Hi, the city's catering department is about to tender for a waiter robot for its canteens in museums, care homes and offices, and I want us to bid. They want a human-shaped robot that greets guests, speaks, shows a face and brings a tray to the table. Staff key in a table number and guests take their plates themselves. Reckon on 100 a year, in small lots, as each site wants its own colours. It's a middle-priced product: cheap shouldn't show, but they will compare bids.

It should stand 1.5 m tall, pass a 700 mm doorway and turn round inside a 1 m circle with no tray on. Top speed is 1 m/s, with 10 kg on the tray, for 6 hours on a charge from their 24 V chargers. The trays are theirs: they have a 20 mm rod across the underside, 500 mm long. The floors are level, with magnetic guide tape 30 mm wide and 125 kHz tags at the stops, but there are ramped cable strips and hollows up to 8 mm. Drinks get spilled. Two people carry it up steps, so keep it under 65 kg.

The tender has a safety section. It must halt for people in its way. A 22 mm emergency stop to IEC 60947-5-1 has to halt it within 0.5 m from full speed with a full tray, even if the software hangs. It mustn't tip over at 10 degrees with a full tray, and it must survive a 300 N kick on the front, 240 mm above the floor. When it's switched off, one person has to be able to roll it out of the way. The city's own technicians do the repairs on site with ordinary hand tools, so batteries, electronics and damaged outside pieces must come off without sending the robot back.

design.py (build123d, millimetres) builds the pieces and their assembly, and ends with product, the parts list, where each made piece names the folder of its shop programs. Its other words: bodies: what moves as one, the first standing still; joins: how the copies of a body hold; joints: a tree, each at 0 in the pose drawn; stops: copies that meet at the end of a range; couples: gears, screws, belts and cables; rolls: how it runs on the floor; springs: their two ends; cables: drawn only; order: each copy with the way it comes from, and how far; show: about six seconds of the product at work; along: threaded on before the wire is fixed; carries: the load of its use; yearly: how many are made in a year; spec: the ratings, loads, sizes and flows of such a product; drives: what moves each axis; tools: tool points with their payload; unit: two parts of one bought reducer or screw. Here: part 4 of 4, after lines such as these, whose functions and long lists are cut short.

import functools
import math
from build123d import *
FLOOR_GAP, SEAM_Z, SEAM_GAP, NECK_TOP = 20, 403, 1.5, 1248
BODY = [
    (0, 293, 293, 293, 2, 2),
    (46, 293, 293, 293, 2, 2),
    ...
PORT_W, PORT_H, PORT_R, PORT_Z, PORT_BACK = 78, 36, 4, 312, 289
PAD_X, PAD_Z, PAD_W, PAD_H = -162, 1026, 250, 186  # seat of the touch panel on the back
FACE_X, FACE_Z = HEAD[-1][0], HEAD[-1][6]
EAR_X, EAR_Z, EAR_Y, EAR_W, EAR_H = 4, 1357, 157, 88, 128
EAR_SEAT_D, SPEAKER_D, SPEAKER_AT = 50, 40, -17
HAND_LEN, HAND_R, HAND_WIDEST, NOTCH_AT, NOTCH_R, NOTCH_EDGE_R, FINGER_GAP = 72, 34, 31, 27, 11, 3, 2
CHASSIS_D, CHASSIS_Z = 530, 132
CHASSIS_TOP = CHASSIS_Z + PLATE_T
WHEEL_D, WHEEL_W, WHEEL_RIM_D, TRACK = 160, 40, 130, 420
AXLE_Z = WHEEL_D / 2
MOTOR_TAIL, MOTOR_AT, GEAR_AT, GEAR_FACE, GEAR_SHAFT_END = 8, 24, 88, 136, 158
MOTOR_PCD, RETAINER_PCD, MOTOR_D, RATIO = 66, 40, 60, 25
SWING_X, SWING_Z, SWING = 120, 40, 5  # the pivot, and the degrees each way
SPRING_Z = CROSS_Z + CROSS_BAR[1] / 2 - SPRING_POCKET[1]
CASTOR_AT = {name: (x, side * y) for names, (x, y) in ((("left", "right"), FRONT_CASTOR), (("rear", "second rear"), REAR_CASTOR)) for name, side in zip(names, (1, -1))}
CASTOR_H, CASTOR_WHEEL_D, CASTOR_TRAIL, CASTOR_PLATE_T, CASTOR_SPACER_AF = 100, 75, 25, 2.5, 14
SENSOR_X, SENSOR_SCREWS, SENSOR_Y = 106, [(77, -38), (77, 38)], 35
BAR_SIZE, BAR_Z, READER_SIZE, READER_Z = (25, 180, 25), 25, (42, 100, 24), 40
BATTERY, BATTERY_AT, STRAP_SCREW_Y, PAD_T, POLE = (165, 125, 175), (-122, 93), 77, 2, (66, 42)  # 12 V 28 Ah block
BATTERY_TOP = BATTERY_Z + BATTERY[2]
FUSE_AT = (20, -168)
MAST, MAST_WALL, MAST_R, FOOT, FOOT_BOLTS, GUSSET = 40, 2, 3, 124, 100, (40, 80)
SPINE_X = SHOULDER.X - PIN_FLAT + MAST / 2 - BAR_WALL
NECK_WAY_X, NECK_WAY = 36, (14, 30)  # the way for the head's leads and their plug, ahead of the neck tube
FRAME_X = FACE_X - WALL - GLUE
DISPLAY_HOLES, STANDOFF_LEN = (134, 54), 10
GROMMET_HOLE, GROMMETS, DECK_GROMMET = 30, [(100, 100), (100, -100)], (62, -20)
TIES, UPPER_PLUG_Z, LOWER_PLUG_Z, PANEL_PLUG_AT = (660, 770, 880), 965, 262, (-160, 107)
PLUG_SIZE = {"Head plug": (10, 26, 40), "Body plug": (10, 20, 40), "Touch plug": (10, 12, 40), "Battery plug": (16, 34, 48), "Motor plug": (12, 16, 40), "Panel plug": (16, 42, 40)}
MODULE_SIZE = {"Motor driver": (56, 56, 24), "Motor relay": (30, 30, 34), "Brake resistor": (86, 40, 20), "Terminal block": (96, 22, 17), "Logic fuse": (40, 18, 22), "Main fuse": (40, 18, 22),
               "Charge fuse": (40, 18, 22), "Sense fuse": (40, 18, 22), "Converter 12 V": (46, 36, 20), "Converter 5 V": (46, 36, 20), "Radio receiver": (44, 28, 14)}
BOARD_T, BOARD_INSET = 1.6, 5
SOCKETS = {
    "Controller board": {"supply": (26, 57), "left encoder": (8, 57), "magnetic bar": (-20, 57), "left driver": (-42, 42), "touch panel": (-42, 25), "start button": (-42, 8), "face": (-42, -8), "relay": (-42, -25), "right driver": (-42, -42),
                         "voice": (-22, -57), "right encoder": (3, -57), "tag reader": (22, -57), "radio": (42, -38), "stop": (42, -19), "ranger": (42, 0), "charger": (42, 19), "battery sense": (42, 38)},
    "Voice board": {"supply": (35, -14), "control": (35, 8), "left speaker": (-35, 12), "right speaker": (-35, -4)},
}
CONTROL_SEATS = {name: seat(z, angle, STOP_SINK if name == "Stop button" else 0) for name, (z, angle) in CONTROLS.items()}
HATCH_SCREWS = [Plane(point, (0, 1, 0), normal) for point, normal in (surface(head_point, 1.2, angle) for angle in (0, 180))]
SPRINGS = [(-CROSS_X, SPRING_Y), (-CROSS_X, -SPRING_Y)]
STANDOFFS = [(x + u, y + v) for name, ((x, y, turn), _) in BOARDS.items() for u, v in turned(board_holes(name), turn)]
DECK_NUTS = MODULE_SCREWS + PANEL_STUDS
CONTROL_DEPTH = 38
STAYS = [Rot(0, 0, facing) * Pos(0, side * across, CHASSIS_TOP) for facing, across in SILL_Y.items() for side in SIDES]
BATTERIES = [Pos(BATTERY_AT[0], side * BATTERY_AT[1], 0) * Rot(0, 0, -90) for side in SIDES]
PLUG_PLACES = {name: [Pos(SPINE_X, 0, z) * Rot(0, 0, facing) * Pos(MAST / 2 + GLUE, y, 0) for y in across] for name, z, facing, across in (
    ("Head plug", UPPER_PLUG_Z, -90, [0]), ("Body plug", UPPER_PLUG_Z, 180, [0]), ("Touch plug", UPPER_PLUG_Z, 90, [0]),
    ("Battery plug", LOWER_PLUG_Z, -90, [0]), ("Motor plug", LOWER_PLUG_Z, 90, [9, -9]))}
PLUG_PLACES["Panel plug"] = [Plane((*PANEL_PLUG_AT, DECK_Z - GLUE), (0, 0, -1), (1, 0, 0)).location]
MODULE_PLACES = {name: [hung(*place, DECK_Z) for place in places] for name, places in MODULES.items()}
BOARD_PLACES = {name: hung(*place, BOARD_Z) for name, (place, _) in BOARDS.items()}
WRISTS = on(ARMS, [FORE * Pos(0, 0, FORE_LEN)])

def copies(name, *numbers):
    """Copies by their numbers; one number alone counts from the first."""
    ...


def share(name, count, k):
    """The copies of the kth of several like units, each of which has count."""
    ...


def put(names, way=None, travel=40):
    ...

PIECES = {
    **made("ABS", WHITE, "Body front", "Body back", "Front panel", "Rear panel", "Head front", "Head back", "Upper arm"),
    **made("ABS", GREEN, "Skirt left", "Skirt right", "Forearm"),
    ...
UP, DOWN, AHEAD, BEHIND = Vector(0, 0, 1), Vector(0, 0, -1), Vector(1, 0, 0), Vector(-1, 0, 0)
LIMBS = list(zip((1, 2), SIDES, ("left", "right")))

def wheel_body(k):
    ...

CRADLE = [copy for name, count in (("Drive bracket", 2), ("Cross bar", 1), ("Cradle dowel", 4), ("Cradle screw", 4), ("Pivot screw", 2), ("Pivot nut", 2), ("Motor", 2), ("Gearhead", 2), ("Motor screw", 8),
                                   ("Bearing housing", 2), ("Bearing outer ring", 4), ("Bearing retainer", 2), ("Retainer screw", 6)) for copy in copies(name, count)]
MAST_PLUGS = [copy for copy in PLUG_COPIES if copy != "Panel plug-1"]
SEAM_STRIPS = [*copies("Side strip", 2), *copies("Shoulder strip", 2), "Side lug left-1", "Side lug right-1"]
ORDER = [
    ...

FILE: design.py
    {"group": "face", "steps": [put("Head frame-1"), put(copies("Display standoff", 4), AHEAD, 15), put("Face display-1", BEHIND, 15), put(copies("Display screw", 4), BEHIND, 10),
                                put("Head stem-1", DOWN, 10), put(copies("Stem screw", 3), UP, 15)]},
    *({"group": f"{name} ear", "steps": [put(f"Ear {name}-1"), put(f"Speaker-{k}", (0, -side, 0), 25)]} for k, side, name in LIMBS),
    {"group": "cover frame", "steps": [put("Cover frame-1"), *(put(f"Cover insert-{k}", screw.z_dir, 6) for k, screw in enumerate(HATCH_SCREWS, 1))]},
    {"group": "back of the head", "steps": [put("Head back-1"), put("@cover frame", AHEAD, 140)]},
    {"group": "head", "steps": [put("Head front-1"), put("@face", BEHIND, 130), put("Face window-1", AHEAD, 10), put(["Crown strip-1", "Chin strip-1"], BEHIND, 40), put("@back of the head", BEHIND, 40),
                                *(put(f"@{name} ear", (0, side, 0), 40) for k, side, name in LIMBS), put("Neck ring-1", DOWN, 50), put("Head cover-1", BEHIND, 40),
                                *(put(f"Cover screw-{k}", screw.z_dir, 10) for k, screw in enumerate(HATCH_SCREWS, 1))]},
    put("@head", UP, 60), put("Neck screw-1", BEHIND, 70), put("Hole plug-1", BEHIND, 10),
    put("Touch panel-1", BEHIND, 40), put(copies("Touch panel screw", 4), BEHIND, 20),
]

JOINS = [
    *(["Mast-1", other, "weld"] for other in ("Mast foot-1", "Shoulder bar-1", *copies("Gusset", 4))), ["Neck tube-1", "Shoulder bar-1", "weld"],
    *([gusset, "Mast foot-1", "weld"] for gusset in copies("Gusset", 4)),
    *([boot, f"Battery-{k}", "press"] for k in (1, 2) for boot in share("Pole boot", 2, k)),
    *([pin, "Chassis plate-1", "press"] for pin in copies("Mast dowel", 2)),
    *([pin, "Cross bar-1", "press"] for pin in copies("Cradle dowel", 4)),
    *([f"Pivot bush-{k}", f"Swing hanger-{k}", "press"] for k in (1, 2)),
    *([tie, "Mast-1", "tie"] for tie in copies("Cable tie", len(TIES))),
    *([pin, f"Peg grommet-{k}", "snap"] for k, pin in enumerate([*copies("Rim peg", 4), *copies("Side peg", 2), "Nose peg-1"], 1)),
    *([pin, f"Skirt {name}-1", "glue"] for k, side, name in LIMBS for pin in (*share("Rim peg", 2, k), f"Side peg-{k}")),
    # nuts and standoffs are clinched into the sheet, and the knurled inserts are melted into the nylon
    *([copy, "Deck-1", "press"] for copy in copies("Deck nut", len(DECK_NUTS)) + copies("Board standoff", len(STANDOFFS))),
    *([copy, "Head frame-1", "press"] for copy in copies("Display standoff", 4)),
    *([copy, bracket, "press"] for copy, bracket in zip(copies("Panel bracket nut", len(STAYS)), copies("Panel bracket", len(STAYS)))),
    *([copy, f"Insert strip-{3 - k}", "press"] for k in (1, 2) for copy in share("Strip insert", 2, k)),
    *([copy, f"{piece}-1", "press"] for insert, piece in (("Duct insert", "Sensor duct"), ("Skirt insert", "Rear strip"), ("Cover insert", "Cover frame")) for copy in copies(insert, 2)),
    ["Hole plug-1", "Body back-1", "snap"],
    *([f"{a}-1", f"{b}-1", "glue"] for a, b in (("Body front", "Body back"), ("Front lug", "Body front"), ("Rear lug", "Body back"), ("Front ledge", "Front panel"), ("Rear ledge", "Rear panel"),
                                               ("Sensor duct", "Front panel"), ("Head front", "Head back"), ("Head frame", "Head front"), ("Face window", "Head frame"), ("Cover frame", "Head back"),
                                               ("Front strip", "Skirt right"), ("Rear strip", "Skirt right"), ("Nose peg", "Skirt left"), ("Panel plug", "Deck"), ("Front sill", "Front panel"), ("Rear sill", "Rear panel"))),
    *([copy, "Mast-1", "glue"] for copy in MAST_PLUGS),
    *([copy, f"Body {half}-1", "glue"] for copy in (*SEAM_STRIPS, "Neck flange-1") for half in ("front", "back")),
    *([copy, f"Head {half}-1", "glue"] for copy in ("Crown strip-1", "Chin strip-1", "Neck ring-1") for half in ("front", "back")),
    *([copy, "Neck flange-1", "glue"] for copy in copies("Neck flange nut", 4)),
    *([strip, "Body back-1", "glue"] for strip in copies("Insert strip", 2)),
    *([a, b, "glue"] for k, side, name in LIMBS for a, b in (
        (f"Battery pad-{k}", f"Battery tray-{k}"), (f"Edge bead {name}-1", f"Skirt {name}-1"), (f"Ear {name}-1", "Head front-1"), (f"Ear {name}-1", "Head back-1"), (f"Speaker-{k}", f"Ear {name}-1"),
        (f"Strap cushion-{k}", f"Battery strap-{k}"), (f"Tube plug-{k}", f"Arm tube-{k}"), (f"Arm tube-{k}", f"Shoulder pin {name}-1"),
        (f"Elbow-{k}", f"Arm tube-{k}"), (f"Upper arm-{k}", f"Elbow-{k}"), (f"Forearm-{k}", f"Elbow-{k}"), (f"Shoulder {name}-1", f"Upper arm-{k}"), (f"Foam ring-{k}", f"Shoulder {name}-1"))),
]

RED, DARK, GREY = "red rubber", "black rubber", "grey rubber"


def cable(d, finish, *corners, start="chassis"):
    """A lead from corner to corner, with each corner rounded. Its first leg rides on the body start."""
    points = [Vector(p) for p in corners]
    ways = [(b - a).normalized() for a, b in zip(points, points[1:])]
    through = [(points[0], ways[0])]
    for a, b, c, into, out in zip(points, points[1:], points[2:], ways, ways[1:]):
        leg = min(5 * d * math.tan(math.radians(into.get_angle(out) / 2)) + 2, (b - through[-1][0]).length - 1, (c - b).length * (0.9 if c is points[-1] else 0.48))
        through += [(b - into * leg, into), (b + out * leg, out)]
    through.append((points[-1], ways[-1]))
    return {"d": d, "finish": finish, "through": [[start if k < 2 else "chassis", [round(v, 2) for v in p], [round(v, 3) for v in way]] for k, (p, way) in enumerate(through)]}


def terminal(name, along=0.0, across=0.0, k=0):
    return (MODULE_PLACES[name][k] * Pos(along, across, MODULE_SIZE[name][2])).position


def block(way, screw=0):
    """Ways 1 to 3 of the terminal block are plus, 4 to 6 plus behind the logic fuse, 7 to 12 minus."""
    return terminal("Terminal block", 8 * way - 52, 2.2 * screw) + DOWN * 2


def socket(name, board="Controller board"):
    return (BOARD_PLACES[board] * Pos(*SOCKETS[board][name], BOARD_T)).position


def span(start, z, end, *by):
    """From one terminal straight up or down to a level, along it by some points, and straight to another terminal."""
    return [start, *((x, y, z) for x, y, *_ in (start, *by, end)), end]


def lane(grommet, k, low):
    """The way straight up through a grommet, beside the other leads: the point under it, and the point over it."""
    x, y, _ = Vector(grommet) + Vector(7, 0).rotate(Axis.Z, 60 * k)
    return [Vector(x, y, low), Vector(x, y, SEAM_Z + 50 if grommet == DECK_GROMMET else CHASSIS_TOP + 50)]


def from_below(grommet, k, low, z, end, *by):
    """Up through the chassis plate to a level, and along it to a terminal."""
    under, over = lane(GROMMETS[grommet], k, low)
    return [under, *span(over, z, end, *by)[1:]]


def up_the_mast(start, k, z, *by):
    """From a socket along a level, and up through the deck."""
    return span(start, z, lane(DECK_GROMMET, k, z)[1], *by)


def tail(name, up=0.0, across=0.0, reach=24):
    """Out of the back of a panel device."""
    return [CONTROL_SEATS[name].from_local_coords((across, up, -CONTROL_DEPTH - out)) for out in (0, reach)]


def pin(name, end, across, k=0, out=30):
    """Out of a plug's first end (0) or its second (1)."""
    thick, _, length = PLUG_SIZE[name]
    return [(PLUG_PLACES[name][k] * Pos(thick / 2, across, end * length + (2 * end - 1) * step)).position for step in (0, out)]


def panel_lead(way, z, end, *by, reach=20):
    """From the deck's side of the panel plug down to a level, and along it to a terminal."""
    start, out = pin("Panel plug", 1, 6.5 * (way - 2.5), out=reach)
    return [start, *span(out, z, end, *by)]


def panel_loop(way, name, up, *by):
    """From the panel plug to a device of the rear panel, with slack to draw the panel off."""
    start, out = pin("Panel plug", 0, 6.5 * (way - 2.5), out=20)
    return [start, out, (out.X, out.Y, 352), *by, *tail(name, up)[::-1]]


def pole(k, plus):
    return (BATTERIES[k] * Pos(POLE[0] if plus else -POLE[0], POLE[1], BATTERY_TOP + 6)).position


def fuse(side):
    return Vector(FUSE_AT[0] + side * 10, FUSE_AT[1], CHASSIS_TOP + MODULE_SIZE["Main fuse"][2] + 2)


def relay(stud, across=0.0):
    return terminal("Motor relay", 7.5 * ("break", "coil", "make", "common").index(stud) - 11.25, across) + DOWN * 2


def driver(k, along, across):
    return terminal("Motor driver", along, across, k)


def deck_fuse(name, side):
    return terminal(name, 10 * side) + DOWN * 2


LOOM_X, LOOM_Y = SPINE_X - MAST / 2 - 4, -MAST / 2 - 4  # the looms are tied along the mast's back and right


def mast_back(y):
    """From the deck's grommet round to the back of the mast."""
    return [(10, -52 - y, 490), (-34 - 1.5 * y, -34 - y, 525), (-34 - 1.5 * y, y, 560), (LOOM_X, y, 610)]


def up_the_neck(across):
    """From the head plug past the front of the shoulder bar, and through the neck into the head."""
    ahead = SPINE_X + MAST / 2 + 12
    return [*pin("Head plug", 1, across, out=18), (ahead, across - 32, 1052), (ahead, across - 32, 1120), (NECK_WAY_X - 2, across, 1190), (NECK_WAY_X - 2, across, 1272)]


SPEAKER_LEADS = [(side, name, colour, side * 6 + core, core) for k, side, name in LIMBS for colour, core in ((RED, -1.25), (DARK, 1.25))]
CABLES = [
    # batteries, main fuse and battery plug
    cable(4, DARK, *span(pole(0, True), 338, pole(1, False))),
    cable(4, RED, *span(pole(1, True), 345, (-46, -138, 260)), (fuse(-1).X, fuse(-1).Y, 215), fuse(-1)),
    cable(4, RED, fuse(1), fuse(1) + UP * 62, *pin("Battery plug", 0, 9, out=40)[::-1]),
    cable(4, DARK, *span(pole(0, False), 345, (-46, 136, 260)), (-46, 60, 232), (-40, -40, 232), *pin("Battery plug", 0, -9)[::-1]),
    # main switch and charge socket, by the panel plug
    cable(4, RED, *panel_lead(1, 338, pin("Battery plug", 1, -2)[0], (-90, 30), (-40, -20), (-25, -48))),
    cable(4, RED, *panel_loop(1, "Main switch", -4, (-140, 50, 332), (-140, -42, 332))),
    cable(4, RED, *panel_loop(2, "Main switch", 4, (-132, 54, 342), (-132, -44, 342))),
    cable(4, RED, *panel_lead(2, 350, block(1))),
    cable(4, DARK, *span(pin("Battery plug", 1, -10)[0], 348, block(12))),
    cable(4, RED, *span(pin("Battery plug", 1, 9)[0], 342, deck_fuse("Charge fuse", 1), (48, -26), (44, 60), (-30, 148))),
    cable(3, RED, *panel_lead(5, 352, deck_fuse("Charge fuse", -1))),
    cable(3, RED, *panel_loop(5, "Charge socket", -5, (-150, 100, 330), (-150, 50, 328))),
    cable(3, DARK, *panel_lead(4, 349, block(11), (-116, 96), (-114, 20), (-80, -14))),
    cable(3, DARK, *panel_loop(4, "Charge socket", 5, (-148, 100, 350), (-148, 52, 350))),
    cable(2, GREY, *panel_lead(3, 358, socket("charger"), (-120, 85), (-120, -70), (-20, -200))),
    cable(2, GREY, *panel_loop(3, "Charge socket", 0, (-162, 96, 334), (-162, 60, 334))),
    # relay, drivers, brake resistor, brake release and motors
    cable(4, RED, *span(block(2), 334, relay("make"), (-28, 80))),
    *(cable(3, RED, *span(relay("common", -2 * side), 348, driver(k - 1, -20, -side * 18))) for k, side, name in LIMBS),
    cable(3, DARK, *span(block(7), 328, driver(0, -20, 18), (-10, 50))),
    cable(3, DARK, *span(block(8), 334, driver(1, -20, -18), (-10, 36))),
    cable(3, RED, *span(relay("break"), 332, terminal("Brake resistor", 30), (-40, 150), (130, 160))),
    cable(3, DARK, *panel_lead(0, 321, terminal("Brake resistor", -30), (-40, 62), (46, 44), reach=13)),
    cable(3, DARK, *panel_loop(0, "Brake release", 5, (-186, 30, 356))),
    cable(3, DARK, *tail("Brake release", -4, 4, 20), *tail("Charge socket", 5, 4, 20)[::-1]),
    cable(2, GREY, *tail("Brake release", -4, -4, 12), *tail("Charge socket", 0, 4, 12)[::-1]),
    cable(5, DARK, (MOTOR_D / 2, 38, AXLE_Z), (62, 38, AXLE_Z), *from_below(0, 3, 88, 222, pin("Motor plug", 0, 0, 0)[0], (20, 70)), start="cradle"),
    cable(5, DARK, (MOTOR_D / 2, -38, AXLE_Z), (68, -38, AXLE_Z), (84, 30, 92), *from_below(0, 5, 92, 228, pin("Motor plug", 0, 0, 1)[0]), start="cradle"),
    *(cable(5, DARK, *span(pin("Motor plug", 1, 0, k)[0], z, driver(k, 4, 0), *by)) for k, z, by in ((0, 338, [(20, 100)]), (1, 336, []))),
    # logic fuse and converters
    cable(3, RED, *span(block(3), 356, deck_fuse("Logic fuse", 1), (20, 120))),
    cable(3, RED, *span(deck_fuse("Logic fuse", -1), 360, block(4, -1), (10, 150), (-20, 70))),
    *(cable(2.5, colour, *span(block(way), z + across / 4, terminal(name, -16, across), (x, -30)))
      for name, ways, z, x in (("Converter 12 V", (5, 9), 362, -24), ("Converter 5 V", (6, 10), 354, -36)) for colour, way, across in zip((RED, DARK), ways, (-6, 6))),
    cable(2, RED, *span(block(4, 1), 345, socket("battery sense"), (-68, 30), (-66, -60), (-14, -140), (-12, -187))),
    cable(3, RED, *span(relay("common"), 343, deck_fuse("Sense fuse", 1))),
    cable(2, RED, *span(deck_fuse("Sense fuse", -1), 353, socket("battery sense") + Vector(4, 0, 0), (-90, -60), (-20, -142), (-16, -194), (10, -196))),
    cable(4, GREY, *span(terminal("Converter 12 V", 16), 358, socket("supply"), (40, -140))),
    cable(4, GREY, *span(terminal("Converter 5 V", 16), 358, socket("supply", "Voice board"))),
    # controller
    cable(4, GREY, (25, 16, AXLE_Z), (52, 16, AXLE_Z), (56, -10, 100), *from_below(1, 2, 98, 300, socket("left encoder")), start="cradle"),
    cable(4, GREY, (25, -16, AXLE_Z), (84, -16, AXLE_Z), *from_below(1, 1, AXLE_Z, 330, socket("right encoder")), start="cradle"),
    cable(4, GREY, *span(socket("left driver"), 316, driver(0, 22, 0), (60, -50), (130, 60))),
    cable(4, GREY, *span(socket("right driver"), 340, driver(1, 22, 0))),
    cable(3, GREY, *span(socket("relay"), 326, relay("coil"), (70, 40), (-30, 110))),
    cable(4, GREY, (SENSOR_X + BAR_SIZE[0] / 2, -BAR_SIZE[1] / 2, BAR_Z + BAR_SIZE[2] / 2), (SENSOR_X + BAR_SIZE[0] / 2, -114, BAR_Z + BAR_SIZE[2] / 2), *from_below(1, 0, 95, 322, socket("magnetic bar"))),
    cable(4, GREY, (-SENSOR_X - READER_SIZE[0] / 2, -READER_SIZE[1] / 2, READER_Z + READER_SIZE[2] / 2), (-SENSOR_X - READER_SIZE[0] / 2, -75, READER_Z + READER_SIZE[2] / 2), (-SENSOR_X - 10, -75, 127), (45, -75, 127),
          (70, -100, 104), *from_below(1, 4, 104, 290, socket("tag reader"))),
    cable(4, GREY, (PORT_BACK - 22, 0, PORT_Z), (225, 0, PORT_Z), (200, -100, 350), (140, -122, 350), *span(socket("ranger"), 350, socket("ranger"))[2:]),
    cable(3, GREY, *span(terminal("Radio receiver", -12), 362, socket("radio"))),
    cable(4, GREY, *span(socket("voice"), 364, socket("control", "Voice board"))),
    # up the mast; the leads of touch panel, body and head part at their plugs, behind the touch panel, whose own lead hangs in a loop that lets it come 300 out
    cable(4, GREY, *up_the_mast(socket("touch panel"), 5, 334), *mast_back(4.5), (LOOM_X, 4.5, TIES[-1] + 16), (LOOM_X, -LOOM_Y + 1, TIES[-1] + 42), *pin("Touch plug", 0, 0, out=18)[::-1]),
    cable(4, GREY, *pin("Touch plug", 1, 0), (-40, 75, 1035), (-40, 75, 850), (-95, 60, 850), (-95, 60, PAD_Z - 30), (PAD_X + 30, 60, PAD_Z - 30)),
    *(cable(4, GREY, *up_the_mast(socket(name), k, z), *mast_back(y), (LOOM_X, y, UPPER_PLUG_Z)) for name, k, z, y in (("start button", 4, 328, 0), ("stop", 3, 344, -4.5))),
    cable(4, GREY, *pin("Body plug", 1, 4), (-50, -4, 1035), (-50, 0, 880), tail("Start button")[0]),
    cable(4, GREY, *pin("Body plug", 1, -4, out=35), (-60, 30, 1060), *tail("Stop button")[::-1]),
    cable(4, GREY, *up_the_mast(socket("face"), 0, 352), (SPINE_X, LOOM_Y - 4, 570), (SPINE_X, LOOM_Y, 620), (SPINE_X, LOOM_Y, UPPER_PLUG_Z)),
    cable(4, GREY, *up_the_neck(0), (70, -46, 1284), (55, -44, FACE_Z - 20), (70, 0, FACE_Z), (FRAME_X - STANDOFF_LEN - 8, 0, FACE_Z)),
    *(cable(2, colour, *up_the_mast(socket(f"{name} speaker", "Voice board") + Vector(core, 0, 0), (1.5 - side / 2) + core / 6, 371 + core + 2.5 * side, (-105, -92), (0, -48)),
            (SPINE_X + x, LOOM_Y - 3, 570), (SPINE_X + x, LOOM_Y + 1, 620), (SPINE_X + x, LOOM_Y + 1, UPPER_PLUG_Z)) for side, name, colour, x, core in SPEAKER_LEADS),
    *(cable(2, colour, *up_the_neck(x), (20 - 3 * side * core, side * 70, 1290 - 3 * side * core), (EAR_X - 4 * side * core, side * 90, EAR_Z), (EAR_X - 4 * side * core, side * (EAR_Y + SPEAKER_AT - 18), EAR_Z))
      for side, name, colour, x, core in SPEAKER_LEADS),
]

product = {
    "name": "Restaurant service robot",
    "yearly": 100,
    "pieces": PIECES,
    "bodies": {
        "chassis": ["Chassis plate-1"],
        **{f"{name} wheel": wheel_body(k) for k, side, name in LIMBS},
        **{f"{name} rotor": [f"Motor rotor-{k}"] for k, side, name in LIMBS},
        "cradle": CRADLE,
        **{f"{name} fork": [f"Castor fork-{k}"] for k, name in enumerate(CASTOR_AT, 1)},
        **{f"{name} roller": [f"Castor wheel-{k}"] for k, name in enumerate(CASTOR_AT, 1)},
    },
    "joins": JOINS,
    "joints": [
        # the cradle drops below the floor's level only over a hollow, or while a castor is on a sill
        {"name": "swing", "type": "hinge", "on": "chassis", "moves": "cradle", "at": [SWING_X, 0, SWING_Z], "axis": [0, 1, 0], "range": [-SWING, SWING]},
        *({"name": f"{name} {part}", "type": "hinge", "on": "cradle", "moves": f"{name} {part}", "at": [0, side * y, AXLE_Z], "axis": [0, 1, 0]}
          for k, side, name in LIMBS for part, y in (("wheel", TRACK / 2), ("rotor", GEAR_AT))),
        *(joint for name, (x, y) in CASTOR_AT.items() for joint in (
            {"name": f"{name} swivel", "type": "hinge", "on": "chassis", "moves": f"{name} fork", "at": [x, y, CASTOR_H - 13], "axis": [0, 0, 1]},
            {"name": f"{name} roller", "type": "hinge", "on": f"{name} fork", "moves": f"{name} roller", "at": [x - CASTOR_TRAIL, y, CASTOR_WHEEL_D / 2], "axis": [0, 1, 0]})),
    ],
    "stops": [{"joint": "swing", "at": at, "between": ["Drive bracket-1", "Chassis plate-1"]} for at in (-SWING, SWING)],
    # 0.76 N/mm and 43 N each as fitted. With the cradle's weight the tyres carry 200 N whatever the tray holds: 165 N at the lower stop, 235 N at the upper; thrust adds a third of itself.
    # The castors keep 165 N in front and 190 N behind, or 295 and 160 when loaded. At a friction of 0.6 the tyres slip at 150 N of thrust, before the 155 N that would lift the front ones.
    "springs": [{"copy": f"Drive spring-{k}", "from": ["cradle", [x, y, SPRING_Z]], "to": ["chassis", [x, y, CHASSIS_Z]]} for k, (x, y) in enumerate(SPRINGS, 1)],
    "couples": [{"follows": f"{name} rotor", "drive": f"{name} wheel", "ratio": RATIO, "between": [f"Motor rotor-{k}", f"Gearhead output-{k}"], "unit": True} for k, side, name in LIMBS],
    # 60 W at 3000 rpm is 0.19 N m; through 25:1 at 75% that is 3.5 N m and 120 rpm, or 1 m/s. The drivers limit the current to 8 A, for 9 N m.
    # The controller ramps the speed at 0.5 m/s2, which asks 48 N of the tyres, or 1.9 N m a wheel.
    # The motors brake, but nothing holds the robot on a slope once it is switched off: it is for level floors.
    "drives": [{"joint": f"{name} wheel", "by": [f"Motor-{k}", f"Motor rotor-{k}"], "rated": 3.5, "peak": 9, "speed": 720, "brake": False} for k, side, name in LIMBS],
    "rolls": {"along": [1, 0, 0], "wheels": [["left wheel", "Tyre-1"], ["right wheel", "Tyre-2"], *([f"{name} roller", f"Castor wheel-{k}"] for k, name in enumerate(CASTOR_AT, 1))]},
    "tools": [{"on": f"Hand {name}-1", "at": list((WRISTS[k - 1] * Pos(0, 0, NOTCH_AT)).position), "payload_kg": 5} for k, side, name in LIMBS],
    "carries": [{"on": copies("Forearm", 2) + ["Hand left-1", "Hand right-1"], "newtons": 100}],
    # 24 V, 18 A peak: two batteries in series, the 20 A fuse, the battery plug and the main switch to the terminal block, in 2.5 mm2. 28 Ah give 75 W for 6.3 h at 80% depth.
    # 29 V, 4 A: the charge socket, through its own 5 A fuse, in 1.5 mm2. The charger's plug ties the pilot contact to minus, which holds the motor relay off.
    # 24 V, 16 A peak: the motor relay to both drivers (10 A each, limited to 8), and a two-core lead from each to its motor, by a plug, all in 1.5 mm2.
    # 24 V, 1 A: the 5 A logic fuse to both converters and to the controller's battery input.
    # 24 V, 0.3 mA: the relay's common stud in 1.5 mm2 to the 0.5 A sense fuse beside it, and on in 0.5 mm2 to the controller's input for the voltage behind the relay.
    # 12 V, 1.1 A from a 3 A converter: the controller board, and through its sockets the relay's coil, magnetic bar, tag reader, touch panel, face and start button.
    # 5 V, 0.1 A from the controller's regulator: both encoders, the drivers' PWM, direction and enable inputs, the ranger and the radio receiver.
    # 5 V, 1 A from a 3 A converter: the voice board, which drives both speakers.
    # One contact of the stop button lies in series with the relay's coil, the other with the drivers' enable line: each cuts both drives whatever the controller does.
    # The controller reads both, and the voltage behind the relay, so it finds a welded contact. It stops at the ranger's echo, or when a push raises the drivers' current.
    # The fallen relay lays the brake resistor across the drivers' supply, and the motors feed it through the bridges' diodes. On a level floor the loaded robot
    # slows from 1 m/s to 0.1 m/s in 0.6 s, and stands after 0.9 s and 0.33 m (0.42 m on a wet floor).
    # The resistor returns to minus by the panel plug and the brake release, in 1.5 mm2. Turned to push, that switch opens this way and ties the pilot contact to minus instead:
    # the robot then rolls by hand with about 30 N, with or without power, and cannot drive until the brake is back.
    "cables": CABLES,
    "order": ORDER,
    "show": [
        {"move": {"roll": 450}, "seconds": 2},
        {"light": True, "seconds": 1.5},
        {"move": {"roll": 900}, "seconds": 2.5},
    ],
    "spec": {"grams": 50000, "size": [None, None, 1500], "volts": 24, "watts": 75, "run_hours": 6,
             "loads": [{"on": "Front panel-1", "newtons": 300, "way": [-1, 0, 0], "at": [BODY[4][1], 0, BODY[4][0]]}]},  # a kick on the nose
}
